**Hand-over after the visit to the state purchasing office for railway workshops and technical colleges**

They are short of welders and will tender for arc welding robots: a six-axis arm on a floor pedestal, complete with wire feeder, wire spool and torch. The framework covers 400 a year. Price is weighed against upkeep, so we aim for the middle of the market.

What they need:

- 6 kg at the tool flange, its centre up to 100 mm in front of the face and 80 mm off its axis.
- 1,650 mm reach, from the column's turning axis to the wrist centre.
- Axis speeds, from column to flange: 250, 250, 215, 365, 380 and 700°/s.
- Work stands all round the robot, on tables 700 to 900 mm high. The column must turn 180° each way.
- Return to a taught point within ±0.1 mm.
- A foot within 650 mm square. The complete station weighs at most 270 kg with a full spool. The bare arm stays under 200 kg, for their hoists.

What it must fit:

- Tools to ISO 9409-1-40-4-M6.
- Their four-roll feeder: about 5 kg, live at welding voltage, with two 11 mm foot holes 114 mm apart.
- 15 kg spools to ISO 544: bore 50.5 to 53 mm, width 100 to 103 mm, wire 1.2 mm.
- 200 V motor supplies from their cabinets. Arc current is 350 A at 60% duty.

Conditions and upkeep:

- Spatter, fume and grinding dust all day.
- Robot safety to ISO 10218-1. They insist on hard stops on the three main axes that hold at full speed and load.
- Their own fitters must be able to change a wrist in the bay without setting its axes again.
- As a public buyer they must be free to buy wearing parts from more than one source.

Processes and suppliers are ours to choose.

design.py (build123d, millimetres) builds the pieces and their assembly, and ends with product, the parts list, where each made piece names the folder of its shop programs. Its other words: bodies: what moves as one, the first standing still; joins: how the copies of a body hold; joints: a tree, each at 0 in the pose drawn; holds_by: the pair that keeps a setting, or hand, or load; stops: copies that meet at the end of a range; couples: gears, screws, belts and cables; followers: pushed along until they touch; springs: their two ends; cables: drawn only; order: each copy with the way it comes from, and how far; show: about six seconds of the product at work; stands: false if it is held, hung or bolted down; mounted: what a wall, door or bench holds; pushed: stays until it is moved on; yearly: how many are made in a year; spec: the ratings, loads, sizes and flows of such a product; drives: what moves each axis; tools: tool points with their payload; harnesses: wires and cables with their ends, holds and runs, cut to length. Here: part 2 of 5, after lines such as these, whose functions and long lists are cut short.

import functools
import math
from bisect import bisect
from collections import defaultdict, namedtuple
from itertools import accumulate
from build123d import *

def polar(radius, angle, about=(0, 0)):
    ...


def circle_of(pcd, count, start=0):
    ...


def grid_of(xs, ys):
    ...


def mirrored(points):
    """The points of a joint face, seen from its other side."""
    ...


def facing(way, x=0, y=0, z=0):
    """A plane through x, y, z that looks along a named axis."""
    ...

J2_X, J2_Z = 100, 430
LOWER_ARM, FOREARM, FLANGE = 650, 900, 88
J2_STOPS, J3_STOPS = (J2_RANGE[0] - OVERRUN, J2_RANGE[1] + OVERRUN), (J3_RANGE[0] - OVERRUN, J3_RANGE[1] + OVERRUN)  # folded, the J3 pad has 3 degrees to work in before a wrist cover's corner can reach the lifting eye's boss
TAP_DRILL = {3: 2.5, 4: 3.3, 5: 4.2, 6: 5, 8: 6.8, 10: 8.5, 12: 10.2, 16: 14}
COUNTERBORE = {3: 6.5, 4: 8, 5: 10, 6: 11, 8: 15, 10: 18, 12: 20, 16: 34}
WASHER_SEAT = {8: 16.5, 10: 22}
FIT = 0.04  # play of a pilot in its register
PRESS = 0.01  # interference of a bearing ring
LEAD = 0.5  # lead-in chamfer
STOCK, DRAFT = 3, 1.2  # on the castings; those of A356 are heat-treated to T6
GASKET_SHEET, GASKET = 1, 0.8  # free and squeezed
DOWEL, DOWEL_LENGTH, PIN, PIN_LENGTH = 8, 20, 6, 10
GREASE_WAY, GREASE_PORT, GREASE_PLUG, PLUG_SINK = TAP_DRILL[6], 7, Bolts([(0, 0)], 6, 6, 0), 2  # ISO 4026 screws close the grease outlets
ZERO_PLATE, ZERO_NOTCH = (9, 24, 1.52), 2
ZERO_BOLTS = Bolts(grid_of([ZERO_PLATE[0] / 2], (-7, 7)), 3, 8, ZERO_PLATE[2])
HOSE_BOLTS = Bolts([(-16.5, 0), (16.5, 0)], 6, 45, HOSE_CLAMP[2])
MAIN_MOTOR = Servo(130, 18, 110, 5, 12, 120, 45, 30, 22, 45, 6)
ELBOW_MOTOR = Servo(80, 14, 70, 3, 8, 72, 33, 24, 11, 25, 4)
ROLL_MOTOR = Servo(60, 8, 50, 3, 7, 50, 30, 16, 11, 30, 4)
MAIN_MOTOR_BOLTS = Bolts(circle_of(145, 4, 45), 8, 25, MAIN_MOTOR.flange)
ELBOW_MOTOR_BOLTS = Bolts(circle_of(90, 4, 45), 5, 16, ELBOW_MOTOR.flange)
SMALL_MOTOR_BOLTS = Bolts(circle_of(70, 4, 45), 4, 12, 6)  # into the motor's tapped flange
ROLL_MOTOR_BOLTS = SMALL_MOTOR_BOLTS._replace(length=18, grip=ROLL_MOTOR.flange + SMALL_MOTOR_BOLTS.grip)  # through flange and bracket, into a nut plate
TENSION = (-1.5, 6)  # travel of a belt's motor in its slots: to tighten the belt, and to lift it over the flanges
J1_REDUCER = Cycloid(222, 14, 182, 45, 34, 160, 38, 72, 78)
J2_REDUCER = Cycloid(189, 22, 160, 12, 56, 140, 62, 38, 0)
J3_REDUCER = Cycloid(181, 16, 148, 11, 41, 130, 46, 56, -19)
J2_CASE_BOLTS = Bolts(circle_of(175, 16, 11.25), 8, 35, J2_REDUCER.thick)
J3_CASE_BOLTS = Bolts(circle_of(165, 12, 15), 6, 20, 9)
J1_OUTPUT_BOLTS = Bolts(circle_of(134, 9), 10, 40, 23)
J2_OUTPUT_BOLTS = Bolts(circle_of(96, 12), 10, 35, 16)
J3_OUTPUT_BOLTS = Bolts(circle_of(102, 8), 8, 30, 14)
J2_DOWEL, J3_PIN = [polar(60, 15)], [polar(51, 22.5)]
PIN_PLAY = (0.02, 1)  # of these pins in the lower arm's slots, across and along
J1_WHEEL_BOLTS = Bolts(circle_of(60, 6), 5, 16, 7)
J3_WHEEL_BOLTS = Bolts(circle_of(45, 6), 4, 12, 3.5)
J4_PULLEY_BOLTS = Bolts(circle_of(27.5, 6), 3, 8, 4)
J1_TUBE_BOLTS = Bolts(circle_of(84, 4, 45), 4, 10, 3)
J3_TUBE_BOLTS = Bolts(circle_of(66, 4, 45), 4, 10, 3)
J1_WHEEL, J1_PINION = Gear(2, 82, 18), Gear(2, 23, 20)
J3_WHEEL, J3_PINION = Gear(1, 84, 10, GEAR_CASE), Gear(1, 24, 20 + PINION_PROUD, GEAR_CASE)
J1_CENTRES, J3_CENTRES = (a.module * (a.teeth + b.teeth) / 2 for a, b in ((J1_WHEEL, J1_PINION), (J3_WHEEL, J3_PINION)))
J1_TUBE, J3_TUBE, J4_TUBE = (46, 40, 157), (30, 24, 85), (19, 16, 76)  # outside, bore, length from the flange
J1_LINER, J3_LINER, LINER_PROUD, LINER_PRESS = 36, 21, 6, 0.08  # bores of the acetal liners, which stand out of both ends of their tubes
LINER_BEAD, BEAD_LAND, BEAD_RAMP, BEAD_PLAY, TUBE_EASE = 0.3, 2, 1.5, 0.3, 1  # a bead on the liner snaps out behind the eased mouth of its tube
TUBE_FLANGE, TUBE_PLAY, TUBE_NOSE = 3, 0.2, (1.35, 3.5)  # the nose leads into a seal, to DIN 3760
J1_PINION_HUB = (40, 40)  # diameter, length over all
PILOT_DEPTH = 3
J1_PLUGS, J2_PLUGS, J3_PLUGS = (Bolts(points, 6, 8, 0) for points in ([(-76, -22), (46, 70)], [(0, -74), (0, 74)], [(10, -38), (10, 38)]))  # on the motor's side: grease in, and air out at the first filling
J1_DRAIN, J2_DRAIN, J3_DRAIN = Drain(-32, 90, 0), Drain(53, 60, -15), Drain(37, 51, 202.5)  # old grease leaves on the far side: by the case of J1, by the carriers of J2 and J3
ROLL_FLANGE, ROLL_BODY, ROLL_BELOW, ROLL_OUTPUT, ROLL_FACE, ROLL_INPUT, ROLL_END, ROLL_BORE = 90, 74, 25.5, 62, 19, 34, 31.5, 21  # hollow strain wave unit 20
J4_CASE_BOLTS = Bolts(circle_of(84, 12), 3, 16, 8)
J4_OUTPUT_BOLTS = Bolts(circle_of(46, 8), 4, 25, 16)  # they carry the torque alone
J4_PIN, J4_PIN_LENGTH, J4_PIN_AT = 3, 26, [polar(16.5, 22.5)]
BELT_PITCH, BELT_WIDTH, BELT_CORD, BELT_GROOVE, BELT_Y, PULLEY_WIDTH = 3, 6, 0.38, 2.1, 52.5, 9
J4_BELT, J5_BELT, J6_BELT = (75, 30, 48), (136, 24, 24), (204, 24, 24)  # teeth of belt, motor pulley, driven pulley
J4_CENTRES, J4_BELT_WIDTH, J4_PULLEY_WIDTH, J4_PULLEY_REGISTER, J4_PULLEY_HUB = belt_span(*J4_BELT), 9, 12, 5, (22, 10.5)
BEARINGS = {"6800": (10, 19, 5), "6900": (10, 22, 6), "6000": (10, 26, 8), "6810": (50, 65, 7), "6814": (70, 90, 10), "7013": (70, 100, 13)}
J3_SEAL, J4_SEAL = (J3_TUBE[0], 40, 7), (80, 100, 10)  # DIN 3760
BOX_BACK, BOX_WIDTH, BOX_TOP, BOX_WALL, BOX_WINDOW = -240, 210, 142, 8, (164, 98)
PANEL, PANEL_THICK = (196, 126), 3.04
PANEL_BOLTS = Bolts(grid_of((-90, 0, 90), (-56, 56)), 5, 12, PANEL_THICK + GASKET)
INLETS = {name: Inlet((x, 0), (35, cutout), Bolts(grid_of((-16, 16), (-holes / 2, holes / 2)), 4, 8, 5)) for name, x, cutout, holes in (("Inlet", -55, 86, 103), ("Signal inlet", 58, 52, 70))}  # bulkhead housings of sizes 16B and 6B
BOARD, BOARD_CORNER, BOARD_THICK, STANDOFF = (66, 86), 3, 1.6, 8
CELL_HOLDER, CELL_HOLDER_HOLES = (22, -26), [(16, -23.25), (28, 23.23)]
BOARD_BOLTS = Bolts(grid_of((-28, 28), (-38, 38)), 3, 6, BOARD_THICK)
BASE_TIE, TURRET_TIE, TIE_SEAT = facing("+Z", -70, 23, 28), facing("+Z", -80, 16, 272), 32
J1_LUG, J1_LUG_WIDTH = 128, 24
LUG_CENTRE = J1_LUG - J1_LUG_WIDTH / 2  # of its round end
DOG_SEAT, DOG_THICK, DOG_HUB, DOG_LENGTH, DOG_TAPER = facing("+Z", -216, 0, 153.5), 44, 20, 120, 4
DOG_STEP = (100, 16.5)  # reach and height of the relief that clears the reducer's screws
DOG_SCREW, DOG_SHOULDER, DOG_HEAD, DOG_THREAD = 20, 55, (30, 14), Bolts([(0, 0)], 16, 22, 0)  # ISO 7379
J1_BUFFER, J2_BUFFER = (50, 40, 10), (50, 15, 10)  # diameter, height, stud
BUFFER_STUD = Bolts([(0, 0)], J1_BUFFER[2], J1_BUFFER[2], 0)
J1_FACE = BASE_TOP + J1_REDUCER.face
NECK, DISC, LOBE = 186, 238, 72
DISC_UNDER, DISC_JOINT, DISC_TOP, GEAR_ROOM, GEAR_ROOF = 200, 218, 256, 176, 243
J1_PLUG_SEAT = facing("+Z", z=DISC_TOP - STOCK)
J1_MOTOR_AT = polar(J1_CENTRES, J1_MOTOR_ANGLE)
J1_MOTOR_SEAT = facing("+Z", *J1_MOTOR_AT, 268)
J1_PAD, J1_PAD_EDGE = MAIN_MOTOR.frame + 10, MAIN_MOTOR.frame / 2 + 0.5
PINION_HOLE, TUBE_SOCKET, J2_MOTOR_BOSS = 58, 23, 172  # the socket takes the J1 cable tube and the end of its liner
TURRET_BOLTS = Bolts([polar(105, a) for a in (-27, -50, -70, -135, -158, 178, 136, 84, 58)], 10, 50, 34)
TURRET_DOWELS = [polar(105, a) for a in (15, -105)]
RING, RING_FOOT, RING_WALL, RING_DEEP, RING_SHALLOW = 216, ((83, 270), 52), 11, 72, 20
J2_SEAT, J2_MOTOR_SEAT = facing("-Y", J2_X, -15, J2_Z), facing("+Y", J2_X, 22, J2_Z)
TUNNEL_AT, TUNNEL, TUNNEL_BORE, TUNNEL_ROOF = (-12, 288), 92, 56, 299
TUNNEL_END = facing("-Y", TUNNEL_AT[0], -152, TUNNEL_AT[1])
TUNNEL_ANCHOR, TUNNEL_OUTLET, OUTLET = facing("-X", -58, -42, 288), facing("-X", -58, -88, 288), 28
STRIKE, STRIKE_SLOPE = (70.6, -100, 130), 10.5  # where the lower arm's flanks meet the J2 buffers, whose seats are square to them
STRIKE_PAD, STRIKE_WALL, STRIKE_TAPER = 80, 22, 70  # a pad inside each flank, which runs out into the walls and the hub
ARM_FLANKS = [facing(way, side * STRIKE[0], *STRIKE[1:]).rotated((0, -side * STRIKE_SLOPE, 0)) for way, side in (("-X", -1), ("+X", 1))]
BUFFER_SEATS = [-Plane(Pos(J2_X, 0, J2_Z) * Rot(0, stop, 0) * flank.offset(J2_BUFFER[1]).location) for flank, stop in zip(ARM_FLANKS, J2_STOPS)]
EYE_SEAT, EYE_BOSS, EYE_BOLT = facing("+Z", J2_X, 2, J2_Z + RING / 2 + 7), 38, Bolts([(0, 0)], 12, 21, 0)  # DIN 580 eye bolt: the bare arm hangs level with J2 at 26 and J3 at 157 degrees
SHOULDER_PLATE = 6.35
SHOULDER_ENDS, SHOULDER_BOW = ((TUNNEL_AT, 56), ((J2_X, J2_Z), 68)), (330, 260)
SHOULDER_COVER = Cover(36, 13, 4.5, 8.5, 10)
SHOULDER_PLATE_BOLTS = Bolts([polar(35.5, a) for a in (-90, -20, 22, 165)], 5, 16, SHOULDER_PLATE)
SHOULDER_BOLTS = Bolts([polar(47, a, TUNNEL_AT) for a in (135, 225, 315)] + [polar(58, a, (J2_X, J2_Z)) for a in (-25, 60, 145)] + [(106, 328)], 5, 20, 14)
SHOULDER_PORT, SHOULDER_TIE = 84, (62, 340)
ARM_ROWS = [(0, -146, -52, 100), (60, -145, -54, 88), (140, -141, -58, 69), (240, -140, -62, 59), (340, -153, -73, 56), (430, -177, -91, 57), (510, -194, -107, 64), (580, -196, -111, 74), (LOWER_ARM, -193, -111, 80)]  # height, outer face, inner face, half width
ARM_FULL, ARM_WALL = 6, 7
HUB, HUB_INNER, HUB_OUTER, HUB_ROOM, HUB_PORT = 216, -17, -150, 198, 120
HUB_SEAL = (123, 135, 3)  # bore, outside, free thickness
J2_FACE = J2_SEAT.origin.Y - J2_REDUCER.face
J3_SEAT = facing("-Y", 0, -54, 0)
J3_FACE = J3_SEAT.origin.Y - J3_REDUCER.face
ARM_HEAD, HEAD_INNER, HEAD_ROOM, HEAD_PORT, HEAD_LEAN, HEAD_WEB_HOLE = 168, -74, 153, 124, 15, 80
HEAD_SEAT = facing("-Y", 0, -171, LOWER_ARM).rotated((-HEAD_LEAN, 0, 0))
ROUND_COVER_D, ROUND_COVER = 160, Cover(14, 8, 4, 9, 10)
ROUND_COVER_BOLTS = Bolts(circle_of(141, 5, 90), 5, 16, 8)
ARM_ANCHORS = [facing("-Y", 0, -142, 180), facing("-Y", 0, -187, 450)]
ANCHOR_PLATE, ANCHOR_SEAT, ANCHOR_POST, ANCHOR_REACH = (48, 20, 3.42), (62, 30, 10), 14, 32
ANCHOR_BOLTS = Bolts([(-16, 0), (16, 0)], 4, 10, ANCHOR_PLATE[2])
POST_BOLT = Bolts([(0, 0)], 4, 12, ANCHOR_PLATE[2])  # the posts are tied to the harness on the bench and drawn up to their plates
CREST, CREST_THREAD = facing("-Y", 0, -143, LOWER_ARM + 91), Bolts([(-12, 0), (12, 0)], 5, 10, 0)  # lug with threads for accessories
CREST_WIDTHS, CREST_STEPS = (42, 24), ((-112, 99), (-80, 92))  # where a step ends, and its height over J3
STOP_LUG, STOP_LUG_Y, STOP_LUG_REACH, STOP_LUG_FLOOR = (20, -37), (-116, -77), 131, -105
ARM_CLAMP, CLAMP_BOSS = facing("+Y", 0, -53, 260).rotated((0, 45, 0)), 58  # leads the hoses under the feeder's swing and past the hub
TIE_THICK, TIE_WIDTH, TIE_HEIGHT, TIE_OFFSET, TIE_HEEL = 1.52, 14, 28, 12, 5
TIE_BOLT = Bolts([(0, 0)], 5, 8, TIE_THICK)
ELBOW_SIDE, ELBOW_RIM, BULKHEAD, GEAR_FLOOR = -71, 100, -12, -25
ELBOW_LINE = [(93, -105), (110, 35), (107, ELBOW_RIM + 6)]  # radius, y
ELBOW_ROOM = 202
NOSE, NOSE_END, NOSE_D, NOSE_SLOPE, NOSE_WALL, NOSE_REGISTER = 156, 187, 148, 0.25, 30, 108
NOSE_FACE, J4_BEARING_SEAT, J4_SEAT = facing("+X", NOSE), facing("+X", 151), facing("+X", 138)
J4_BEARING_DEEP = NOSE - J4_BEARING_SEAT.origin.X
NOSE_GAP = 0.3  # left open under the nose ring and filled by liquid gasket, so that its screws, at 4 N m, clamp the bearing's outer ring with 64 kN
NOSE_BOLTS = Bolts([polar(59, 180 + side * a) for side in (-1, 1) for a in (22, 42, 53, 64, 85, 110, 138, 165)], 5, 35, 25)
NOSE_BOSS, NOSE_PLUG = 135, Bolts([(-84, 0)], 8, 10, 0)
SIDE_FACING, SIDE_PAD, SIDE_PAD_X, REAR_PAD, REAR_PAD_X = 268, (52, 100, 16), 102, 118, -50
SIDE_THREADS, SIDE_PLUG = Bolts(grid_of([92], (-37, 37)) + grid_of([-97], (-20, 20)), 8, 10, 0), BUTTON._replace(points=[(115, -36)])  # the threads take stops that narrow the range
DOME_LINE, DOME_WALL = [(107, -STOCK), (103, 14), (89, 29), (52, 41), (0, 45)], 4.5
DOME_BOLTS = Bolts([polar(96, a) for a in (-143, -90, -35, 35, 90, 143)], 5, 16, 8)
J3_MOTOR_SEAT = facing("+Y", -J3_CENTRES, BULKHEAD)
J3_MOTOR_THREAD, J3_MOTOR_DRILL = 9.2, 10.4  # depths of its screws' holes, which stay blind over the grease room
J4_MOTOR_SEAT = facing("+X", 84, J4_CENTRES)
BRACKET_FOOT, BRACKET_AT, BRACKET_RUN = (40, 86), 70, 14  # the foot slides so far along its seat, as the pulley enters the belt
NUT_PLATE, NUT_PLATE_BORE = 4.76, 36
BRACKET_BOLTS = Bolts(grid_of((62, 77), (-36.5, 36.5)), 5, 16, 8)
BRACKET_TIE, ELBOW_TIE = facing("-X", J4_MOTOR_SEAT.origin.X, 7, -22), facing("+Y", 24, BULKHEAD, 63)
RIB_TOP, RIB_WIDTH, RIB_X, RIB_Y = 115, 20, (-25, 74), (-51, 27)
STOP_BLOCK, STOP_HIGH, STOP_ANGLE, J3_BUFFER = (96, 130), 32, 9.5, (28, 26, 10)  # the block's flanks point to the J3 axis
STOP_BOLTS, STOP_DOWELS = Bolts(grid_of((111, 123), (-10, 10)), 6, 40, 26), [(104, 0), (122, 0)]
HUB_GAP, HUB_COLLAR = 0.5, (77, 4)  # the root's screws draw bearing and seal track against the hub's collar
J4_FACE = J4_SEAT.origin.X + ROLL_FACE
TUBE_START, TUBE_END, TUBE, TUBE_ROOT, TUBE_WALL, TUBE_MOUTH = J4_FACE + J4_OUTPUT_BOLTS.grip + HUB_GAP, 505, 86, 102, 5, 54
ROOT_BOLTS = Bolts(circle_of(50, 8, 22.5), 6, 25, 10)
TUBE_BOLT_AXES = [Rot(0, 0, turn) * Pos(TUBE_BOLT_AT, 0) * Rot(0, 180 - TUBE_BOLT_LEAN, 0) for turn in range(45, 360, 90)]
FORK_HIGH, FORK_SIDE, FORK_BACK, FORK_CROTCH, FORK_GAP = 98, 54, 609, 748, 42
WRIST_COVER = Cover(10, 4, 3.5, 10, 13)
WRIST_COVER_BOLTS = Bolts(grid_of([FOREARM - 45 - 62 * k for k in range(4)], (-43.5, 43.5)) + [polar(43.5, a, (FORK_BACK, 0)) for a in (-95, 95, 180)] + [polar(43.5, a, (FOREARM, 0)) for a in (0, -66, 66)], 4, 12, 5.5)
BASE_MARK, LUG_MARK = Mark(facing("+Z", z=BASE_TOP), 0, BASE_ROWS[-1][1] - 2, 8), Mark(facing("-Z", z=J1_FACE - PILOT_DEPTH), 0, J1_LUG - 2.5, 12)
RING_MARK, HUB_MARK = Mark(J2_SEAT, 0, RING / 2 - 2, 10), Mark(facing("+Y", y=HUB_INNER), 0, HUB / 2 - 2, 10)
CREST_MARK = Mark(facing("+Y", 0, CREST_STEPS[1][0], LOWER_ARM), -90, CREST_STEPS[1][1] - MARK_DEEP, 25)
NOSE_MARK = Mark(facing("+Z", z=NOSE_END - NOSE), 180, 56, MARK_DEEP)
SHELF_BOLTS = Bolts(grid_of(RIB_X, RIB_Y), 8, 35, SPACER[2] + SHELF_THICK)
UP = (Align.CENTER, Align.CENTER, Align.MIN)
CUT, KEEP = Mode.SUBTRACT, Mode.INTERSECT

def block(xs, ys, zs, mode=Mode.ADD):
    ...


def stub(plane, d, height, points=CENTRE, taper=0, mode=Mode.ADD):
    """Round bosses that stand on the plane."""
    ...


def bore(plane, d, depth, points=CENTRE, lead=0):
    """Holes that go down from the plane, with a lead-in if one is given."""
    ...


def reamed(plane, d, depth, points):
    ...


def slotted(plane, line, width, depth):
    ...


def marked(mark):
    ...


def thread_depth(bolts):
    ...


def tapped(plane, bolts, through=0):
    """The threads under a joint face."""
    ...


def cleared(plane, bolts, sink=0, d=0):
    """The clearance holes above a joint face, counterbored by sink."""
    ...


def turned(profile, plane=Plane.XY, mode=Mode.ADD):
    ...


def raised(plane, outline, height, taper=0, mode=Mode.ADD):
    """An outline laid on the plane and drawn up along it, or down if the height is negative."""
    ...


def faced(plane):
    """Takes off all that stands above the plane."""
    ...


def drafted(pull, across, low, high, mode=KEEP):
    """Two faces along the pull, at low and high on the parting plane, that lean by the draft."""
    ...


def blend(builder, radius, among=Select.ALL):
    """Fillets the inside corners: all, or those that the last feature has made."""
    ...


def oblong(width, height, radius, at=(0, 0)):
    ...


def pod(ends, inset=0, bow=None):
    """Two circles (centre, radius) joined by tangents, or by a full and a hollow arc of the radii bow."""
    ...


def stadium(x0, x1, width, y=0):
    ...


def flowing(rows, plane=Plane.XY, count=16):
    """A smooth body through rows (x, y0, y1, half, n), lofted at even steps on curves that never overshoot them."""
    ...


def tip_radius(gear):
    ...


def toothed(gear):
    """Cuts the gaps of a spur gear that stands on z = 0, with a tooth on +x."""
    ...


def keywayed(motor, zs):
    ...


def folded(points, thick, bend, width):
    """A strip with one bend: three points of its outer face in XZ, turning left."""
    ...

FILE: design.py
def dog_outline():
    heel = polar(DOG_HUB, 90 - DOG_TAPER)
    nose = DOG_LENGTH, heel[1] - (DOG_LENGTH - heel[0]) * math.tan(math.radians(DOG_TAPER))
    with BuildSketch() as outline:
        with BuildLine():
            flanks = FilletPolyline(heel, nose, *mirrored([nose, heel]), radius=5)
            ThreePointArc(flanks @ 1, (-DOG_HUB, 0), flanks @ 0)
        make_face()
    return outline.face()


def make_stop_dog():
    with BuildPart() as dog:
        raised(Plane.XY, dog_outline(), DOG_THICK)
        block((DOG_STEP[0], DOG_LENGTH), (-DOG_HUB, DOG_HUB), (0, DOG_STEP[1]), CUT)
        bore(Plane.XY.offset(DOG_THICK), DOG_SCREW, DOG_THICK, lead=LEAD)
    return dog.part


def make_connector_plate():
    top = Plane.XY.offset(PANEL_THICK)
    with BuildPart() as plate:
        raised(Plane.XY, oblong(*PANEL, 6), PANEL_THICK)
        cleared(Plane.XY, PANEL_BOLTS)
        for at, cutout, bolts in INLETS.values():
            raised(Plane.XY, oblong(*cutout, 2, at), PANEL_THICK, mode=CUT)
            tapped(top.shift_origin((*at, PANEL_THICK)), bolts, PANEL_THICK)
        tapped(top, BOARD_BOLTS, PANEL_THICK)
    return plate.part


def make_connector_gasket():
    with BuildPart() as gasket:
        raised(Plane.XY, oblong(*PANEL, 6), GASKET_SHEET)
        raised(Plane.XY, oblong(*BOX_WINDOW, 8), GASKET_SHEET, mode=CUT)
        cleared(Plane.XY, PANEL_BOLTS)
    return gasket.part


def make_arm_board():
    with BuildPart() as board:
        raised(Plane.XY, oblong(*BOARD, BOARD_CORNER), BOARD_THICK)
        stub(Plane.XY, 3.2, BOARD_THICK, BOARD_BOLTS.points, mode=CUT)
        stub(Plane.XY, 2.64, BOARD_THICK, CELL_HOLDER_HOLES, mode=CUT)
    return board.part


TIE_LINE = [(-TIE_HEEL, 0), (TIE_OFFSET + TIE_THICK, 0), (TIE_OFFSET + TIE_THICK, TIE_HEIGHT)]
TIE_NOTCH, TIE_NOTCHES = 5, grid_of((-TIE_WIDTH / 2, TIE_WIDTH / 2), [TIE_HEIGHT - 6]) + [(0, 14)]


def make_tie_bracket():
    with BuildPart() as bracket:
        folded(TIE_LINE, TIE_THICK, TIE_THICK, TIE_WIDTH)
        cleared(Plane.XY, TIE_BOLT)
        stub(facing("+X", TIE_OFFSET), TIE_NOTCH, TIE_THICK, TIE_NOTCHES, mode=CUT)  # notches and an eye for the tie
    return bracket.part


ANCHOR_EYE, ANCHOR_EYES = 5, [facing(way, z=rise - ANCHOR_REACH).offset(ANCHOR_POST / 2) for way, rise in (("+X", 5), ("+Y", 12))]


def anchor_outline():
    length, width, _ = ANCHOR_PLATE
    return stadium((width - length) / 2, (length - width) / 2, width)


def make_cable_anchor():
    """An oval plate on z = 0, which carries a post."""
    with BuildPart() as anchor:
        raised(Plane.XY, anchor_outline(), ANCHOR_PLATE[2])
        cleared(Plane.XY, ANCHOR_BOLTS)
        cleared(Plane.XY, POST_BOLT)
    return anchor.part


POST_PROFILE = [(0, 0), (0, -ANCHOR_REACH), (ANCHOR_POST / 2, -ANCHOR_REACH, LEAD), (ANCHOR_POST / 2, 0, 1)]


def make_anchor_post():
    """Reaches in from z = 0 to the harness"""
    with BuildPart() as post:
        turned(POST_PROFILE)
        tapped(Plane.XY, POST_BOLT)
        for eye in ANCHOR_EYES:
            bore(eye, ANCHOR_EYE, ANCHOR_POST)  # for the tie, either way round
    return post.part


def anchor_seat(plane, wall):
    bore(plane, ANCHOR_POST + 0.5, wall)
    tapped(plane, ANCHOR_BOLTS)


# ---- J1
def disc_outline(inset=0):
    return pod((((0, 0), DISC / 2), (J1_MOTOR_AT, LOBE / 2)), inset)


@functools.cache
def turret_flange_casting():
    with BuildPart() as casting:
        raised(Plane.XY.offset(DISC_JOINT + STOCK), disc_outline(), DISC_UNDER - DISC_JOINT - STOCK, DRAFT)
        stub(facing("-Z", z=DISC_UNDER), NECK, DISC_UNDER - J1_FACE + PILOT_DEPTH + STOCK, taper=DRAFT)
        blend(casting, 6)
        raised(Plane.XY.offset(DISC_JOINT + STOCK), stadium(J1_LUG - 50, LUG_CENTRE, J1_LUG_WIDTH + 5), J1_FACE - PILOT_DEPTH - DISC_JOINT - 2 * STOCK, DRAFT)
        stub(facing("-Z", z=DISC_JOINT + STOCK), J1_REDUCER.bore + 6, 50, taper=-2, mode=CUT)
    return casting.part


LUG_CUTTER, LUG_DEEP = 25.4 * 3 / 8, DISC_UNDER - 1 - J1_FACE + PILOT_DEPTH
LUG_ROOT = NECK / 2 + 11  # where the cutter stops


def make_turret_flange():
    top, under = Plane.XY.offset(DISC_JOINT), facing("-Z", z=J1_FACE - PILOT_DEPTH)
    with BuildPart() as flange:
        add(turret_flange_casting())
        faced(top)
        faced(under)
        bore(under, J1_REDUCER.carrier + FIT, PILOT_DEPTH, lead=LEAD)
        cleared(Plane.XY.offset(J1_FACE), J1_OUTPUT_BOLTS, 12)
        tapped(top, TURRET_BOLTS, DISC_JOINT - DISC_UNDER)
        reamed(top, DOWEL, DOWEL_LENGTH / 2, TURRET_DOWELS)
        bore(top, BEARINGS["6814"][1] - PRESS, BEARINGS["6814"][2], lead=LEAD)  # carries the centre gear's upper end
        with BuildSketch(under):
            side = (J1_LUG_WIDTH + LUG_CUTTER) / 2
            with BuildLine(mode=Mode.PRIVATE) as lane:
                turn = ThreePointArc((LUG_CENTRE, side), (LUG_CENTRE + side, 0), (LUG_CENTRE, -side))
                Line((LUG_ROOT, side), turn @ 0)
                Line(turn @ 1, (LUG_ROOT, -side))
            SlotArc(lane.wire(), LUG_CUTTER)
        extrude(amount=-LUG_DEEP, mode=CUT)
        marked(LUG_MARK)
    return flange.part


def ring_outline(inset=0):
    return pod((RING_FOOT, ((J2_X, J2_Z), RING / 2)), inset)


@functools.cache
def turret_casting():
    parting = facing("-Y")
    slant = math.degrees(math.atan2(RING_DEEP - RING_SHALLOW, RING))
    with BuildPart() as ring:  # carries J2, and shrouds its motor toward the front
        raised(parting, ring_outline(), STOCK - J2_SEAT.origin.Y, DRAFT)
        raised(parting, ring_outline(), -RING_DEEP - 1, 4)
        faced(facing("+Y", J2_X - RING / 2, RING_SHALLOW).rotated((0, 0, slant)))
        fillet(ring.faces().sort_by(SortBy.AREA)[-2:].edges(), 6)
    with BuildPart() as casting:
        raised(Plane.XY.offset(DISC_UNDER), disc_outline(), 60)
        drafted("Y", "Z", DISC_JOINT - 5, DISC_TOP)
        add(ring.part)
        blend(casting, 10, Select.NEW)
        with BuildPart(mode=CUT) as recess:
            outline = pod((((RING_FOOT[0][0] + 4, RING_FOOT[0][1] + 32), 34), ((J2_X, J2_Z), RING / 2 - RING_WALL - 3)))
            raised(parting.offset(4 - J2_MOTOR_SEAT.origin.Y), outline, -RING_DEEP, -2)
            fillet(recess.faces().sort_by(Axis.Y)[0].edges(), 6)
        stub(J2_MOTOR_SEAT.offset(-4), J2_MOTOR_BOSS, 4 + STOCK, taper=10)
        raised(parting, oblong(J1_PAD, 32, 6, (J1_MOTOR_AT[0], J1_MOTOR_SEAT.origin.Z - 10)), -J1_MOTOR_AT[1] - J1_PAD / 2 + 3, DRAFT)  # seat of the J1 motor
        with BuildPart():  # cable tunnel, flat on top where the arm swings back
            stub(parting, TUNNEL, STOCK - TUNNEL_END.origin.Y, [TUNNEL_AT], DRAFT)
            with Locations(Pos(0, -STRIKE[1]) * BUFFER_SEATS[0].location):
                drafted("X", "Z", -TUNNEL, STOCK + 1)
        stub(facing("+Y", TUNNEL_AT[0], 0, TUNNEL_AT[1]), TUNNEL, 28, taper=3)
        raised(parting, oblong(40, 73, 3, (TUNNEL_ANCHOR.origin.X + 16, TUNNEL_AT[1] - 15.5)), 112, DRAFT)  # pad for anchor and outlet
        with BuildSketch(mode=Mode.PRIVATE) as prop:  # carries the forward buffer
            high, low = sorted((p.X, p.Z) for p in (BUFFER_SEATS[1].from_local_coords((0, across, STOCK + 1)) for across in (-32, 32)))
            Polygon((13, high[1]), (13, 236), (low[0] - 16, 236), low, high, align=None)
            fillet(prop.vertices(), 5)
        raised(parting, prop.face(), J2_BUFFER[0] / 2 + 4 - STRIKE[1], DRAFT)
        for length in (STOCK - J2_SEAT.origin.Y - 1, -EYE_SEAT.origin.Y - EYE_BOSS / 2):
            raised(parting, oblong(EYE_BOSS, 20, 3, (J2_X, EYE_SEAT.origin.Z - 8)), length, DRAFT)
    return casting.part


@functools.cache
def turret_core():
    with BuildPart() as core:
        stub(Plane.XY.offset(DISC_JOINT - 5), GEAR_ROOM, GEAR_ROOF - DISC_JOINT + 5)
        stub(Plane.XY.offset(DISC_JOINT - 5), PINION_HOLE - 2 * STOCK, GEAR_ROOF - DISC_JOINT + 5, [J1_MOTOR_AT])
        stub(Plane.XY.offset(GEAR_ROOF), J1_TUBE[1], TUNNEL_AT[1] - GEAR_ROOF)
        stub(facing("-Y", y=21), TUNNEL_BORE, 50 - TUNNEL_END.origin.Y, [TUNNEL_AT])
        block((-TUNNEL, TUNNEL), (2 * TUNNEL_END.origin.Y, TUNNEL), (TUNNEL_ROOF, J2_Z), CUT)  # under the backward buffer
    return core.part


J2_WALL = J2_MOTOR_SEAT.origin.Y - J2_SEAT.origin.Y - J2_REDUCER.below - 2


def make_turret():
    under, roof = facing("-Z", z=DISC_JOINT), facing("-Z", z=GEAR_ROOF)
    with BuildPart() as turret:
        add(turret_casting())
        add(turret_core(), mode=CUT)
        faced(under)
        faced(TUNNEL_END)
        bore(roof, J1_TUBE[0] + TUBE_PLAY, TUBE_SOCKET, lead=1.5)
        stub(J1_PLUG_SEAT, COUNTERBORE[TURRET_BOLTS.m], 10, J1_PLUGS.points, mode=CUT)
        tapped(J1_PLUG_SEAT, J1_PLUGS, J1_PLUG_SEAT.origin.Z - GEAR_ROOF)
        cleared(Plane.XY.offset(DISC_JOINT), TURRET_BOLTS, 70)
        stub(Plane.XY.offset(DISC_JOINT), DOWEL + 0.02, DOWEL_LENGTH / 2 + 1, TURRET_DOWELS, mode=CUT)
        stub(Plane.XY.offset(DISC_JOINT), DOWEL - 0.2, DOWEL_LENGTH / 2 + 3, TURRET_DOWELS, mode=CUT)
        with Locations(J1_MOTOR_SEAT):
            block((-J1_PAD / 2 - 1, J1_PAD / 2 + 1), (-J1_PAD_EDGE, J1_PAD / 2), (0, 10), CUT)
        bore(J1_MOTOR_SEAT, MAIN_MOTOR.pilot + FIT, MAIN_MOTOR.spigot + 0.5, lead=LEAD)
        bore(J1_MOTOR_SEAT, PINION_HOLE, J1_MOTOR_SEAT.origin.Z - DISC_JOINT)
        tapped(J1_MOTOR_SEAT, MAIN_MOTOR_BOLTS)
        stub(J2_SEAT, HUB + 10, 2 * STOCK, mode=CUT)
        bore(J2_SEAT, J2_REDUCER.body + FIT, J2_REDUCER.below + 2, lead=1)
        tapped(J2_SEAT, J2_CASE_BOLTS)
        stub(J2_MOTOR_SEAT, J2_MOTOR_BOSS + 4, 2 * STOCK, mode=CUT)
        bore(J2_MOTOR_SEAT, MAIN_MOTOR.pilot + FIT, MAIN_MOTOR.spigot + 0.5, lead=LEAD)
        bore(J2_MOTOR_SEAT, J2_REDUCER.bore + 6, 30)
        tapped(J2_MOTOR_SEAT, MAIN_MOTOR_BOLTS)
        tapped(J2_MOTOR_SEAT, J2_PLUGS, J2_WALL)
        tapped(TUNNEL_END, SHOULDER_PLATE_BOLTS)
        stub(TURRET_TIE, TIE_SEAT, STOCK, mode=CUT)
        tapped(TURRET_TIE, TIE_BOLT)
        raised(TUNNEL_ANCHOR, oblong(*ANCHOR_SEAT), 10, mode=CUT)
        anchor_seat(TUNNEL_ANCHOR, 22)
        bore(TUNNEL_OUTLET.offset(5), OUTLET, 32)
        for seat in BUFFER_SEATS:
            stub(seat, J2_BUFFER[0] + 2, STOCK + 1, mode=CUT)
            tapped(seat, BUFFER_STUD)
        stub(EYE_SEAT, TIE_SEAT, STOCK, mode=CUT)
        tapped(EYE_SEAT, EYE_BOLT)
        marked(RING_MARK)
    return turret.part


def wheel_profile(gear, hole, pilot, depth, web=None):
    """A wheel on z = 0 with a register underneath, and a dished top if web gives its floor."""
    tip = tip_radius(gear)
    top = [(tip - 14, gear.width), (tip - 16, web), (hole / 2, web)] if web else [(hole / 2, gear.width)]
    return [(hole / 2, depth), ((pilot + FIT) / 2, depth), ((pilot + FIT) / 2, 0, LEAD), (tip, 0), (tip, gear.width), *top]


def pinion_profile(gear, motor, hub=None):
    tip, length = tip_radius(gear), hub[1] if hub else gear.width
    collar = [(hub[0] / 2, gear.width), (hub[0] / 2, length, LEAD)] if hub else []
    return [(motor.shaft / 2, 0), (tip, 0), (tip, gear.width), *collar, (motor.shaft / 2, length, LEAD)]


def tube_profile(tube, flange, pilot=0):
    """A cable tube from z = 0 up, with its flange below and both mouths eased; one that seals has a pilot and a long nose."""
    outside, inside, length = tube
    root = [((pilot - FIT) / 2, 0), ((pilot - FIT) / 2, PILOT_DEPTH, LEAD), (outside / 2, PILOT_DEPTH)] if pilot else [(outside / 2, 0)]
    nose = [(outside / 2, length - TUBE_NOSE[1]), (outside / 2 - TUBE_NOSE[0], length)] if pilot else [(outside / 2, length, LEAD)]
    return [(inside / 2, -TUBE_FLANGE, 1.5), (flange / 2, -TUBE_FLANGE, LEAD), (flange / 2, 0), *root, *nose, (inside / 2, length, TUBE_EASE if pilot else LEAD)]


def liner_profile(tube, inside):
    """Pushed into a cable tube from the flange's side until its bead snaps out, with both mouths flared."""
    mouth, outside, end = inside / 2, (tube[1] + LINER_PRESS) / 2, TUBE_FLANGE + tube[2] + LINER_PROUD
    catch = TUBE_FLANGE + tube[2] - TUBE_EASE + BEAD_PLAY
    bead = zip((outside, outside + LINER_BEAD, outside + LINER_BEAD, outside), accumulate((catch, LINER_BEAD, BEAD_LAND, BEAD_RAMP)))
    return [(mouth, 1.5), (mouth + 1.5, -TUBE_FLANGE, 1.5), (mouth + 7, -TUBE_FLANGE, 1), (mouth + 7, 0), (outside, 0), *bead, (outside, end, 0.3), (mouth + 0.7, end, 0.3), (mouth, end - 2.5)]


J1_WHEEL_PROFILE = wheel_profile(J1_WHEEL, 50, J1_REDUCER.bore - 2, PILOT_DEPTH, PILOT_DEPTH + J1_WHEEL_BOLTS.grip)
J3_WHEEL_PROFILE = wheel_profile(J3_WHEEL, 32, J3_REDUCER.bore - 2, 2)
J1_PINION_PROFILE = pinion_profile(J1_PINION, MAIN_MOTOR, J1_PINION_HUB)
J3_PINION_PROFILE = pinion_profile(J3_PINION, ELBOW_MOTOR)
J4_TUBE_FLANGE = 26
J1_TUBE_PROFILE, J3_TUBE_PROFILE, J4_TUBE_PROFILE = tube_profile(J1_TUBE, 94, J1_REDUCER.bore), tube_profile(J3_TUBE, 75, J3_REDUCER.bore), tube_profile(J4_TUBE, J4_TUBE_FLANGE)
J1_LINER_PROFILE, J3_LINER_PROFILE = liner_profile(J1_TUBE, J1_LINER), liner_profile(J3_TUBE, J3_LINER)
O_RING, O_RING_GROOVE = (42, 2.5), (J1_TUBE[2] - 9, 3.3)  # bore and cord; start and width
SET_SCREW_BACK = 13  # from the end of a pinion's hub


def wheel(profile, gear, bolts, sink=0):
    with BuildPart() as blank:
        turned(profile)
        cleared(Plane.XY.offset(profile[0][1]), bolts, sink)
        toothed(gear)
    return blank.part


def pinion(profile, gear, motor, hub=None):
    with BuildPart() as blank:
        turned(profile)
        keywayed(motor, (0, profile[-1][1]))
        if hub:
            bore(facing("+X", hub[0] / 2, 0, hub[1] - SET_SCREW_BACK), 4, hub[0] / 2 - motor.shaft / 2)  # M4 set screw over the key
        toothed(gear)
    return blank.part


def cable_tube(profile, bolts):
    with BuildPart() as tube:
        turned(profile)
        cleared(facing("-Z"), bolts)
    return tube.part


def make_j1_wheel():
    return wheel(J1_WHEEL_PROFILE, J1_WHEEL, J1_WHEEL_BOLTS)

def make_j3_wheel():
    return wheel(J3_WHEEL_PROFILE, J3_WHEEL, J3_WHEEL_BOLTS, 5)


def make_j1_pinion():
    return pinion(J1_PINION_PROFILE, J1_PINION, MAIN_MOTOR, J1_PINION_HUB)


def make_j3_pinion():
    return pinion(J3_PINION_PROFILE, J3_PINION, ELBOW_MOTOR)


def make_j1_cable_tube():
    start, width = O_RING_GROOVE
    with BuildPart() as tube:
        add(cable_tube(J1_TUBE_PROFILE, J1_TUBE_BOLTS))
        turned([(O_RING[0] / 2, start), (J1_TUBE[0], start), (J1_TUBE[0], start + width), (O_RING[0] / 2, start + width)], mode=CUT)
    return tube.part


def make_j3_cable_tube():
    return cable_tube(J3_TUBE_PROFILE, J3_TUBE_BOLTS)


def make_j4_cable_tube():
    """Its flange is shut in between the J4 hub and the forearm's root."""
    with BuildPart() as tube:
        turned(J4_TUBE_PROFILE)
    return tube.part


def make_j1_liner():
    with BuildPart() as liner:
        turned(J1_LINER_PROFILE)
    return liner.part


def make_j3_liner():
    with BuildPart() as liner:
        turned(J3_LINER_PROFILE)
    return liner.part


# ---- Cast covers: each lies with its joint face on z = 0
def shoulder_outline(inset=0):
    return pod(SHOULDER_ENDS, inset, SHOULDER_BOW)


def round_outline(inset=0):
    return Face(Wire.make_circle(ROUND_COVER_D / 2 - inset))


def fork_outline(inset=0):
    return stadium(FORK_BACK, FOREARM, FORK_HIGH - 2 * inset)


def dome_outline(inset=0):
    return Face(Wire.make_circle(DOME_LINE[0][0] - inset))


def cover_casting(outline, cover, bolts):
    """The pattern and the core."""
    rim = Plane.XY.offset(-STOCK)
    with BuildPart() as casting:
        raised(rim, outline(), STOCK + cover.height, 3)
        fillet(casting.faces().sort_by(Axis.Z)[-1].edges(), cover.edge)
    with BuildPart() as core:
        raised(rim, outline(cover.wall + 1), STOCK + cover.height - cover.wall, 3)
        fillet(core.faces().sort_by(Axis.Z)[-1].edges(), max(cover.edge - cover.wall, 2))
        stub(rim, 2 * cover.boss, STOCK + cover.height, bolts.points, -2, CUT)
    return casting.part, core.part


def dome_casting():
    def bell(wall):
        points = [(r - wall * min(r / 100, 1), z - wall * max(z, 0) / DOME_LINE[-1][1]) for r, z in DOME_LINE]
        with BuildSketch(Plane.XZ) as half:
            with BuildLine():
                heading = (1, 0)
                for a, b in zip(points[::-1], points[-2::-1]):
                    heading = TangentArc(a, b, tangent=heading) % 1
                Polyline(points[-1], (0, -STOCK), points[0])
            make_face()
        return half.sketch

    with BuildPart() as casting:
        revolve(bell(0), Axis.Z)
    with BuildPart() as core:
        revolve(bell(DOME_WALL), Axis.Z)
        stub(Plane.XY.offset(-STOCK), 18, 50, DOME_BOLTS.points, -2, CUT)
    return casting.part, core.part


def machined_cover(casting, core, bolts, sink):
    with BuildPart() as cover:
        add(casting)
        add(core, mode=CUT)
        faced(facing("-Z"))
        cleared(Plane.XY.offset(-GASKET), bolts, 40, sink)
    return cover.part


def gasket(outline, width, bolts):
    with BuildPart() as sheet:
        raised(Plane.XY, outline(), GASKET_SHEET)
        raised(Plane.XY, outline(width), GASKET_SHEET, mode=CUT)
        stub(Plane.XY, 3 * bolts.m, GASKET_SHEET, bolts.points)
        raised(Plane.XY, outline(), GASKET_SHEET, mode=KEEP)
        cleared(Plane.XY, bolts)
    return sheet.part


def make_shoulder_cover():
    return machined_cover(*cover_casting(shoulder_outline, SHOULDER_COVER, SHOULDER_BOLTS), SHOULDER_BOLTS, SHOULDER_COVER.sink)


def make_round_cover():
    return machined_cover(*cover_casting(round_outline, ROUND_COVER, ROUND_COVER_BOLTS), ROUND_COVER_BOLTS, ROUND_COVER.sink)


def make_wrist_cover():
    return machined_cover(*cover_casting(fork_outline, WRIST_COVER, WRIST_COVER_BOLTS), WRIST_COVER_BOLTS, WRIST_COVER.sink)


def make_dome():
    return machined_cover(*dome_casting(), DOME_BOLTS, COUNTERBORE[DOME_BOLTS.m])


def make_shoulder_gasket():
    return gasket(shoulder_outline, 6, SHOULDER_BOLTS)


def make_round_gasket():
    return gasket(round_outline, 6, ROUND_COVER_BOLTS)


def make_wrist_gasket():
    return gasket(fork_outline, 5, WRIST_COVER_BOLTS)


def make_dome_gasket():
    return gasket(dome_outline, 5, DOME_BOLTS)


def make_shoulder_plate():
    top = Plane.XY.offset(SHOULDER_PLATE)
    with BuildPart() as plate:
        raised(Plane.XY, shoulder_outline(), SHOULDER_PLATE)
        with BuildSketch() as port:  # as the tunnel's mouth, whose end face shuts it all round
            with Locations(TUNNEL_AT):
                Circle(TUNNEL_BORE / 2)
            faced(facing("+Y", y=TUNNEL_ROOF))
            fillet(port.vertices().group_by(Axis.Y)[-1], 5)
        extrude(amount=SHOULDER_PLATE, mode=CUT)
        bore(top, SHOULDER_PORT, SHOULDER_PLATE, [(J2_X, J2_Z)])
        cleared(facing("+Z", *TUNNEL_AT), SHOULDER_PLATE_BOLTS)
        tapped(top, SHOULDER_BOLTS._replace(points=SHOULDER_BOLTS.points + [SHOULDER_TIE]), SHOULDER_PLATE)
    return plate.part


def make_hub_seal():
    """Glued behind the shoulder plate, it wipes the hub round the cable port."""
    with BuildPart() as ring:
        stub(Plane.XY, *HUB_SEAL[1:])
        stub(Plane.XY, *HUB_SEAL[::2], mode=CUT)
    return ring.part


# ---- Lower arm
ALONG_ARM = Plane((0, 0, 0), (0, 0, 1), (-1, 0, 0))
HUB_FLOOR, HEAD_FLOOR = facing("+Y", y=J2_FACE + PILOT_DEPTH), facing("+Y", 0, J3_FACE + PILOT_DEPTH, LOWER_ARM)
HUB_WEB, HEAD_WEB = facing("-Y", y=J2_FACE - J2_OUTPUT_BOLTS.grip), facing("-Y", 0, J3_FACE - J3_OUTPUT_BOLTS.grip, LOWER_ARM)


def pin_slot(floor, d, length, points):
    """Face, outline and depth of a radial slot: the register centres the arm, and the carrier's pin only clocks it."""
    at, (across, along) = Vector(*mirrored(points)[0]), PIN_PLAY
    return floor.offset(-PILOT_DEPTH), pod([(at + at.normalized() * side * along / 2, (d + across) / 2) for side in (-1, 1)]), length / 2 + 1


def arm_drain(drain, face, height, rim):
    """Two drillings that meet in a web, as (mouth, depth): from the carrier's passage, and from the plug outside."""
    frame, deep = facing("-Y", 0, face, height).location * Rot(0, 0, drain.angle), 8
    return (Plane(frame * facing("-Z", drain.radius).location), deep + 3), (Plane(frame * facing("+X", rim / 2, 0, deep).location), rim / 2 - drain.radius)


ARM_PIN_SLOTS = pin_slot(HUB_FLOOR, DOWEL, DOWEL_LENGTH, J2_DOWEL), pin_slot(HEAD_FLOOR, PIN, PIN_LENGTH, J3_PIN)
ARM_DRAINS = arm_drain(J2_DRAIN, J2_FACE, 0, HUB), arm_drain(J3_DRAIN, J3_FACE, LOWER_ARM, ARM_HEAD)
SUNK_PLUG = GREASE_PLUG._replace(grip=-PLUG_SINK)


@functools.cache
def lower_arm_casting():
    with BuildPart() as hub:
        turned([(0, HUB_OUTER - 5), (HUB / 2 - 16, HUB_OUTER - 5), (HUB / 2, HUB_OUTER + 14), (HUB / 2, HUB_INNER + 5), (0, HUB_INNER + 5)], facing("+Y"))
        fillet(hub.edges().filter_by(GeomType.CIRCLE).sort_by(Axis.Y)[1], 20)
        drafted("X", "Y", HUB_OUTER - 4, HUB_INNER + 4)
    with BuildPart() as head:
        stub(facing("-Y", 0, HEAD_INNER + 5, LOWER_ARM), ARM_HEAD, 132)
        drafted("X", "Y", -199, HEAD_INNER + 4)
    with BuildPart() as casting:
        flowing([(*row, ARM_FULL) for row in ARM_ROWS], ALONG_ARM)
        add(head.part)
        for lean in (-DRAFT, DRAFT):
            with Locations(HEAD_SEAT.offset(4).location * Rot(0, lean, 0)):
                Box(200, 260, 80, align=UP, mode=CUT)
        add(hub.part)
        blend(casting, 25, Select.NEW)
        for seat in ARM_ANCHORS:
            with BuildPart():
                raised(seat.offset(-18), Face(Wire([Edge.make_ellipse(30, 14)])), 22)
                drafted("X", "Y", seat.origin.Y - 2.5, seat.origin.Y + 30)
        with BuildSketch(mode=Mode.PRIVATE) as plan:
            ends = list(zip(CREST_WIDTHS, (CREST.origin.Y - 3, CREST_STEPS[1][0] + 3)))
            Polygon(*((side * width / 2, y) for side in (1, -1) for width, y in ends[::side]), align=None)
        for end, height in CREST_STEPS:
            with BuildPart():
                raised(Plane.XY.offset(LOWER_ARM + HEAD_ROOM / 2 + 2), plan.face(), 22, 5)
                drafted("X", "Y", CREST.origin.Y, end)
                drafted("X", "Z", 0, LOWER_ARM + height)
        for length in STOP_LUG:  # the J3 buffers meet this lug
            raised(facing("+X"), oblong(STOP_LUG_Y[1] - STOP_LUG_Y[0], 60, 4, (sum(STOP_LUG_Y) / 2, LOWER_ARM - STOP_LUG_REACH + 30)), length, DRAFT)
        with BuildPart():
            stub(ARM_CLAMP.offset(-16), CLAMP_BOSS, 21)
            drafted("X", "Y", HUB_OUTER, ARM_CLAMP.origin.Y + 2.5)
    return casting.part


@functools.cache
def lower_arm_cores():
    with BuildPart() as inside:
        flowing([(z, y0 + ARM_WALL, y1 - ARM_WALL, half - ARM_WALL, ARM_FULL) for z, y0, y1, half in ARM_ROWS[1:]], ALONG_ARM)
        stub(facing("+Y", y=HUB_WEB.origin.Y - 2), HUB - 2, 60, mode=CUT)
        for flank in ARM_FLANKS:
            stub(flank.offset(-STRIKE_WALL), STRIKE_PAD, STRIKE_WALL, taper=-STRIKE_TAPER, mode=CUT)  # thicker where the buffers strike
        stub(HUB_WEB.offset(2), HUB_ROOM - 10, HUB_WEB.origin.Y - HUB_OUTER - 12)
        stub(HEAD_WEB.offset(2), HEAD_ROOM, 72)
        stub(HEAD_SEAT.offset(-15), ARM_HEAD + 10, 80, mode=CUT)
        stub(HUB_WEB.offset(2), HUB_PORT, 90)
        stub(HEAD_WEB.offset(2), HEAD_PORT - 4, 105)
    with BuildPart() as shoulder:
        stub(facing("+Y", y=J2_FACE + PILOT_DEPTH + 2), HUB_ROOM, 90)
    with BuildPart() as elbow:
        stub(facing("+Y", 0, J3_FACE + PILOT_DEPTH + 2, LOWER_ARM), HEAD_ROOM - 4, 55)
    return inside.part, shoulder.part, elbow.part


STOP_CUTTER, STOP_PLAN = 25.4 * 3 / 4, Plane((0, STOP_LUG_Y[1], LOWER_ARM), (0, 0, 1), (0, 1, 0))
STOP_LANES = [[polar(J3_BUFFER[2] - STOP_CUTTER / 2, stop + side * (STOP_ANGLE + 90), polar(r, stop + side * STOP_ANGLE)) for r in (STOP_LUG_REACH + STOP_CUTTER, STOP_BLOCK[0])] for stop, side in zip(J3_STOPS, (-1, 1))]


def make_lower_arm():
    with BuildPart() as arm:
        add(lower_arm_casting())
        add(lower_arm_cores(), mode=CUT)
        stub(facing("+Y", y=HUB_INNER), HUB + 2, 6, mode=CUT)
        stub(HUB_FLOOR, J2_REDUCER.body + 6, 3, mode=CUT)
        bore(HUB_FLOOR, J2_REDUCER.carrier + FIT, PILOT_DEPTH, lead=LEAD)
        stub(facing("-Y", y=HUB_OUTER), HUB, 6, mode=CUT)
        cleared(facing("-Y", y=J2_FACE), J2_OUTPUT_BOLTS, 3, WASHER_SEAT[J2_OUTPUT_BOLTS.m])
        stub(facing("+Y", 0, HEAD_INNER, LOWER_ARM), ARM_HEAD + 2, 6, mode=CUT)
        stub(HEAD_FLOOR, HEAD_ROOM, 30, mode=CUT)
        bore(HEAD_FLOOR, J3_REDUCER.carrier + FIT, PILOT_DEPTH, lead=LEAD)
        bore(HEAD_FLOOR, HEAD_WEB_HOLE, 20)
        cleared(facing("-Y", 0, J3_FACE, LOWER_ARM), J3_OUTPUT_BOLTS, 3, WASHER_SEAT[J3_OUTPUT_BOLTS.m])
        for face, outline, depth in ARM_PIN_SLOTS:
            raised(face, outline, -depth, mode=CUT)
        for (inlet, drop), (outlet, run) in ARM_DRAINS:
            bore(inlet, GREASE_PORT, drop)
            bore(outlet, GREASE_WAY, run)
            bore(outlet, SUNK_PLUG.m, thread_depth(SUNK_PLUG), lead=PLUG_SINK)
        with Locations(HEAD_SEAT):
            Box(200, 260, 10, align=UP, mode=CUT)
        tapped(HEAD_SEAT, ROUND_COVER_BOLTS)
        tapped(CREST, CREST_THREAD)
        stub(ARM_CLAMP, CLAMP_BOSS + 2, STOCK, mode=CUT)
        tapped(ARM_CLAMP, HOSE_BOLTS)
        for line in STOP_LANES:
            slotted(STOP_PLAN, line, STOP_CUTTER, STOP_LUG_Y[1] - STOP_LUG_FLOOR)
        marked(HUB_MARK)
        marked(CREST_MARK)
        for seat in ARM_ANCHORS:
            raised(seat, oblong(*ANCHOR_SEAT), 4, mode=CUT)
            anchor_seat(seat, 18)
    return arm.part


# ---- Elbow
def nose_radius(x):
    return NOSE_D / 2 + (NOSE - x) * NOSE_SLOPE


@functools.cache
def elbow_casting():
    with BuildPart() as casting:
        with BuildSketch():
            with BuildLine():
                ThreePointArc(*((-r, y) for r, y in ELBOW_LINE))
                Polyline((-ELBOW_LINE[-1][0], ELBOW_LINE[-1][1]), (0, ELBOW_LINE[-1][1]), (0, ELBOW_LINE[0][1]), (-ELBOW_LINE[0][0], ELBOW_LINE[0][1]))
            make_face()
        revolve(axis=Axis.Y)
        with BuildSketch():
            with BuildLine():
                nose = ThreePointArc((10, 99), *((x, nose_radius(x)) for x in (80, NOSE + 5)))
                Polyline(nose @ 1, (NOSE + 5, 0), (10, 0), nose @ 0)
            make_face()
        revolve(axis=Axis.X)
        blend(casting, 10)
        raised(facing("-Y", y=-40), oblong(*SIDE_PAD, (SIDE_PAD_X, 0)), 40)  # pad of the stop block
        stub(facing("-Y", y=20), REAR_PAD, 100, [(REAR_PAD_X, 0)])
        drafted("Z", "Y", ELBOW_SIDE - 4.5, ELBOW_RIM + 4.5)
        with BuildPart():
            raised(facing("+X", NOSE_BOSS - 1), pod((((-50, 0), 23), (NOSE_PLUG.points[0], 12))), NOSE - NOSE_BOSS + 6)
            drafted("Z", "X", NOSE_BOSS, NOSE_END)
        drafted("Z", "X", -ELBOW_ROOM, NOSE + 4)
        for y in RIB_Y:
            raised(Plane.XY.offset(RIB_TOP + STOCK), stadium(*RIB_X, RIB_WIDTH, y), -55, -2)
    return casting.part


@functools.cache
def elbow_cores():
    floor, front = BULKHEAD + 2.5, NOSE - NOSE_WALL
    with BuildPart() as inside:
        turned([(0, 80), (nose_radius(80) - 6, 80), (nose_radius(front) - 6, front), (0, front)], facing("+X"))
        block((70, 92), (-100, floor), (-100, 100), CUT)
        block((70, front), (-100, -48), (-100, 100), CUT)
        stub(facing("+Y", y=floor), ELBOW_ROOM, ELBOW_RIM - floor + 35)
        stub(facing("+X", front), ROLL_BODY - 2 * STOCK, NOSE_WALL + 35)
        stub(facing("+Y", y=ELBOW_RIM - 20), 17, 24.5, DOME_BOLTS.points, mode=CUT)
        block((RIB_X[0] - 12, RIB_X[0] + 40), (RIB_Y[1] - 10, RIB_Y[1] + 10), (88, RIB_TOP), CUT)  # backs a thread of the far rib
    with BuildPart() as gears:
        stub(J3_SEAT.offset(STOCK), J3_REDUCER.flange - 2 * STOCK, 50)
        stub(J3_SEAT.offset(-J3_REDUCER.below - 2), J3_REDUCER.body - 2 * STOCK, 20)
        raised(facing("-Y", y=GEAR_FLOOR), pod((((0, 0), tip_radius(J3_WHEEL) + 4), ((-J3_CENTRES, 0), tip_radius(J3_PINION) + 3))), 20)
    return inside.part, gears.part


def bulkhead_seats():
    """Outlines of the seats of the J3 motor and the J4 bracket."""
    return oblong(ELBOW_MOTOR.frame + 2, ELBOW_MOTOR.frame + 2, ELBOW_MOTOR.corner, (-J3_CENTRES, 0)), oblong(BRACKET_FOOT[0] + BRACKET_RUN + 0.1, BRACKET_FOOT[1] + 0.1, 10, (BRACKET_AT - BRACKET_RUN / 2, 0))


def make_elbow():
    side, rim, bulkhead = facing("-Y", y=ELBOW_SIDE), facing("+Y", y=ELBOW_RIM), facing("+Y", y=BULKHEAD)
    with BuildPart() as elbow:
        add(elbow_casting())
        add(elbow_cores(), mode=CUT)
        for plane in (rim, NOSE_FACE, Plane.XY.offset(RIB_TOP)):
            faced(plane)
        stub(side, SIDE_FACING, 5, mode=CUT)
        stub(J3_SEAT, J3_REDUCER.flange + 1, 20, mode=CUT)
        bore(J3_SEAT, J3_REDUCER.body + FIT, J3_REDUCER.below + 1, lead=1)
        tapped(J3_SEAT, J3_CASE_BOLTS)
        bore(facing("-Y", y=GEAR_FLOOR), J3_SEAL[1], J3_SEAL[2])
        for bolts in (STOP_BOLTS, SIDE_PLUG, SIDE_THREADS):
            tapped(side, bolts)
        reamed(side, DOWEL, DOWEL_LENGTH / 2, STOP_DOWELS)
        for outline in bulkhead_seats():
            raised(bulkhead, outline, STOCK, mode=CUT)
        bore(bulkhead.offset(STOCK), J3_TUBE[0] + 2, 16)
        bore(J3_MOTOR_SEAT, ELBOW_MOTOR.pilot + FIT, ELBOW_MOTOR.spigot + 0.5)
        bore(J3_MOTOR_SEAT, 2 * tip_radius(J3_PINION) + 2, 14)
        bore(J3_MOTOR_SEAT, ELBOW_MOTOR_BOLTS.m, J3_MOTOR_THREAD, ELBOW_MOTOR_BOLTS.points)
        bore(J3_MOTOR_SEAT, TAP_DRILL[ELBOW_MOTOR_BOLTS.m], J3_MOTOR_DRILL, ELBOW_MOTOR_BOLTS.points)
        tapped(bulkhead, BRACKET_BOLTS)
        stub(ELBOW_TIE, TIE_SEAT, STOCK, mode=CUT)
        tapped(ELBOW_TIE, TIE_BOLT)
        stub(bulkhead, 13, STOCK, J3_PLUGS.points, mode=CUT)
        tapped(bulkhead, J3_PLUGS, BULKHEAD - GEAR_FLOOR)
        tapped(rim, DOME_BOLTS)
        bore(NOSE_FACE, NOSE_REGISTER, J4_BEARING_DEEP, lead=LEAD)
        stub(J4_SEAT, ROLL_FLANGE + 1, NOSE_WALL, mode=CUT)
        bore(J4_SEAT, ROLL_BODY + FIT, J4_SEAT.origin.X - NOSE + NOSE_WALL + 1, lead=LEAD)
        tapped(J4_SEAT, J4_CASE_BOLTS)
        tapped(NOSE_FACE, NOSE_BOLTS)
        tapped(NOSE_FACE, NOSE_PLUG)
        tapped(Plane.XY.offset(RIB_TOP), SHELF_BOLTS)
    return elbow.part


NOSE_RING, (J4_JOURNAL, J4_RACE, J4_RACE_WIDTH) = NOSE_END - NOSE, BEARINGS["7013"]
RACE_SHOULDER = (ROLL_FLANGE / 2 + 1, J4_RACE_WIDTH - J4_BEARING_DEEP)
NOSE_RING_PROFILE = [
    *(((J4_RACE - PRESS) / 2, 0.5 - J4_BEARING_DEEP, LEAD), ((NOSE_REGISTER - FIT) / 2, 0.5 - J4_BEARING_DEEP, LEAD), ((NOSE_REGISTER - FIT) / 2, NOSE_GAP)),  # spigot
    *((NOSE_D / 2, NOSE_GAP), (NOSE_D / 2, 6), (nose_radius(NOSE_END), NOSE_RING, 1)),
    *((J4_SEAL[1] / 2, NOSE_RING, LEAD), (J4_SEAL[1] / 2, NOSE_RING - J4_SEAL[2]), (RACE_SHOULDER[0], NOSE_RING - J4_SEAL[2])),  # seal's seat
    *(RACE_SHOULDER, ((J4_RACE - PRESS) / 2, RACE_SHOULDER[1])),  # clamps the crossed roller bearing against the elbow
]


def make_nose_ring():
    with BuildPart() as ring:
        turned(NOSE_RING_PROFILE)
        cleared(Plane.XY, NOSE_BOLTS, 10)
        marked(NOSE_MARK)
    return ring.part


def j4_hub_profile():
    """From the face of the J4 reducer's output."""
    seat, face, way, room = J4_BEARING_SEAT.origin.X - J4_FACE, J4_OUTPUT_BOLTS.grip, (J4_TUBE[0] + 0.1) / 2, (J4_TUBE_FLANGE + 0.5) / 2
    back, floor, register, journal = seat - HUB_COLLAR[1], face + HUB_GAP - TUBE_FLANGE - 0.1, (ROLL_OUTPUT + FIT) / 2, (J4_JOURNAL + PRESS) / 2
    return [(way, 0), (register, 0), (register, back, LEAD), (HUB_COLLAR[0] / 2, back, LEAD), (HUB_COLLAR[0] / 2, seat), (journal, seat), (journal, face, 1), (room, face, LEAD), (room, floor), (way, floor)]


def make_j4_hub():
    """Runs in the crossed roller bearing, which takes the forearm's weight off the reducer"""
    face = Plane.XY.offset(J4_OUTPUT_BOLTS.grip)
    with BuildPart() as hub:
        turned(j4_hub_profile())
        cleared(Plane.XY, J4_OUTPUT_BOLTS)
        cleared(-face.offset(HUB_GAP), ROOT_BOLTS, ROOT_BOLTS.m + 1)
        bore(face, J4_PIN, J4_OUTPUT_BOLTS.grip, J4_PIN_AT)
    return hub.part


def pitch_radius(teeth):
    return teeth * BELT_PITCH / (2 * math.pi)


J4_PULLEY_LAND, J4_PULLEY_WEB = pitch_radius(J4_BELT[2]) - BELT_CORD, J4_PULLEY_REGISTER + J4_PULLEY_BOLTS.grip
J4_GROOVES = circle_of(2 * J4_PULLEY_LAND - 0.5, J4_BELT[2], 180 / J4_BELT[2])


def j4_pulley_profile(radius=J4_PULLEY_LAND, width=J4_PULLEY_WIDTH):
    register, dish = (ROLL_INPUT + FIT) / 2, ROLL_INPUT / 2 + 0.5
    return [(ROLL_BORE / 2, J4_PULLEY_REGISTER), (register, J4_PULLEY_REGISTER), (register, 0, LEAD), (radius, 0), (radius, width), (dish, width), (dish, J4_PULLEY_WEB), (ROLL_BORE / 2, J4_PULLEY_WEB)]


def make_j4_pulley():
    """Without flanges, so that the belt slides on; its screws lie sunk in the dish"""
    with BuildPart() as pulley:
        turned(j4_pulley_profile())
        stub(Plane.XY, BELT_GROOVE, J4_PULLEY_WIDTH, J4_GROOVES, mode=CUT)
        cleared(Plane.XY.offset(J4_PULLEY_REGISTER), J4_PULLEY_BOLTS)
    return pulley.part


BRACKET_WALL = (J4_CENTRES + ROLL_MOTOR.frame / 2 - TENSION[0] - BULKHEAD, ROLL_MOTOR.frame + 6)  # height over the sole, width
BRACKET_PORT, BRACKET_PORT_Y = 20, 7
BRACKET_SLIDE = Plane(J4_MOTOR_SEAT.origin, (0, -1, 0), (-1, 0, 0))  # the motor's side, with x toward the J4 axis


def make_j4_bracket():
    seat, sole, wall = J4_MOTOR_SEAT.origin.X, facing("+Y", y=BULKHEAD), SMALL_MOTOR_BOLTS.grip
    with BuildPart() as bracket:
        block((seat, seat + wall), (BULKHEAD, BULKHEAD + BRACKET_WALL[0]), (-BRACKET_WALL[1] / 2, BRACKET_WALL[1] / 2))
        raised(sole, oblong(*BRACKET_FOOT, 10, (BRACKET_AT, 0)), BRACKET_BOLTS.grip)
        cleared(sole, BRACKET_BOLTS)
        for outline in (pilot_slot(), *motor_slots()):
            raised(BRACKET_SLIDE, outline, -wall, mode=CUT)
        bore(facing("-X", seat, BRACKET_PORT_Y), BRACKET_PORT, wall)
        tapped(BRACKET_TIE, TIE_BOLT, wall)
    return bracket.part


def make_j4_nut_plate():
    """Slides behind the bracket's wall with the J4 motor, whose screws are thus reached from under the dome."""
    top = Plane.XY.offset(NUT_PLATE)
    with BuildPart() as plate:
        raised(Plane.XY, oblong(ROLL_MOTOR.frame, ROLL_MOTOR.frame, 5), NUT_PLATE)
        bore(top, NUT_PLATE_BORE, NUT_PLATE)
        tapped(top, ROLL_MOTOR_BOLTS, NUT_PLATE)
    return plate.part


def stop_outline():
    with BuildSketch() as outline:
        Polygon(*((x, side * x * math.tan(math.radians(STOP_ANGLE))) for side in (-1, 1) for x in STOP_BLOCK[::-side]), align=None)
        fillet(outline.vertices(), 1.5)
    return outline.face()


STOP_TOP = facing("+Z", STOP_BLOCK[0], 0, STOP_HIGH)


def make_stop_block():
    """Stands on z = 0, beside the J3 axis; two dowels take the blow."""
    with BuildPart() as stop:
        raised(Plane.XY, stop_outline(), STOP_HIGH)
        cleared(Plane.XY, STOP_BOLTS, STOP_HIGH)
        reamed(facing("-Z"), DOWEL + 0.02, DOWEL_LENGTH / 2 + 1, STOP_DOWELS)
        tapped(STOP_TOP, ZERO_BOLTS)
    return stop.part


def make_zero_plate():
    length, width, thick = ZERO_PLATE
    with BuildPart() as plate:
        with BuildSketch():
            RectangleRounded(length, width, 1.5, align=(Align.MIN, Align.CENTER))
            RegularPolygon(ZERO_NOTCH, 4, mode=CUT)
        extrude(amount=thick)
        cleared(Plane.XY, ZERO_BOLTS)
    return plate.part


# ---- Forearm
TUBE_LENGTH, J4_PIN_END = TUBE_END - TUBE_START, (J4_PIN_LENGTH - J4_OUTPUT_BOLTS.grip) / 2
TUBE_SCALLOPS, FORK_THREADS = ([Plane(joint.location * axis) for axis in TUBE_BOLT_AXES] for joint in (Plane.XY.offset(TUBE_LENGTH), facing("+X", TUBE_END)))
SCALLOP, SCALLOP_LINE, SCALLOP_DEEP = 25.4 * 7 / 16, [(-15, 0), (0, 0)], 34  # a slot for each head, open to the outside
TUBE_BOLT_RUN = 2  # a leaning hole starts so far before the joint face
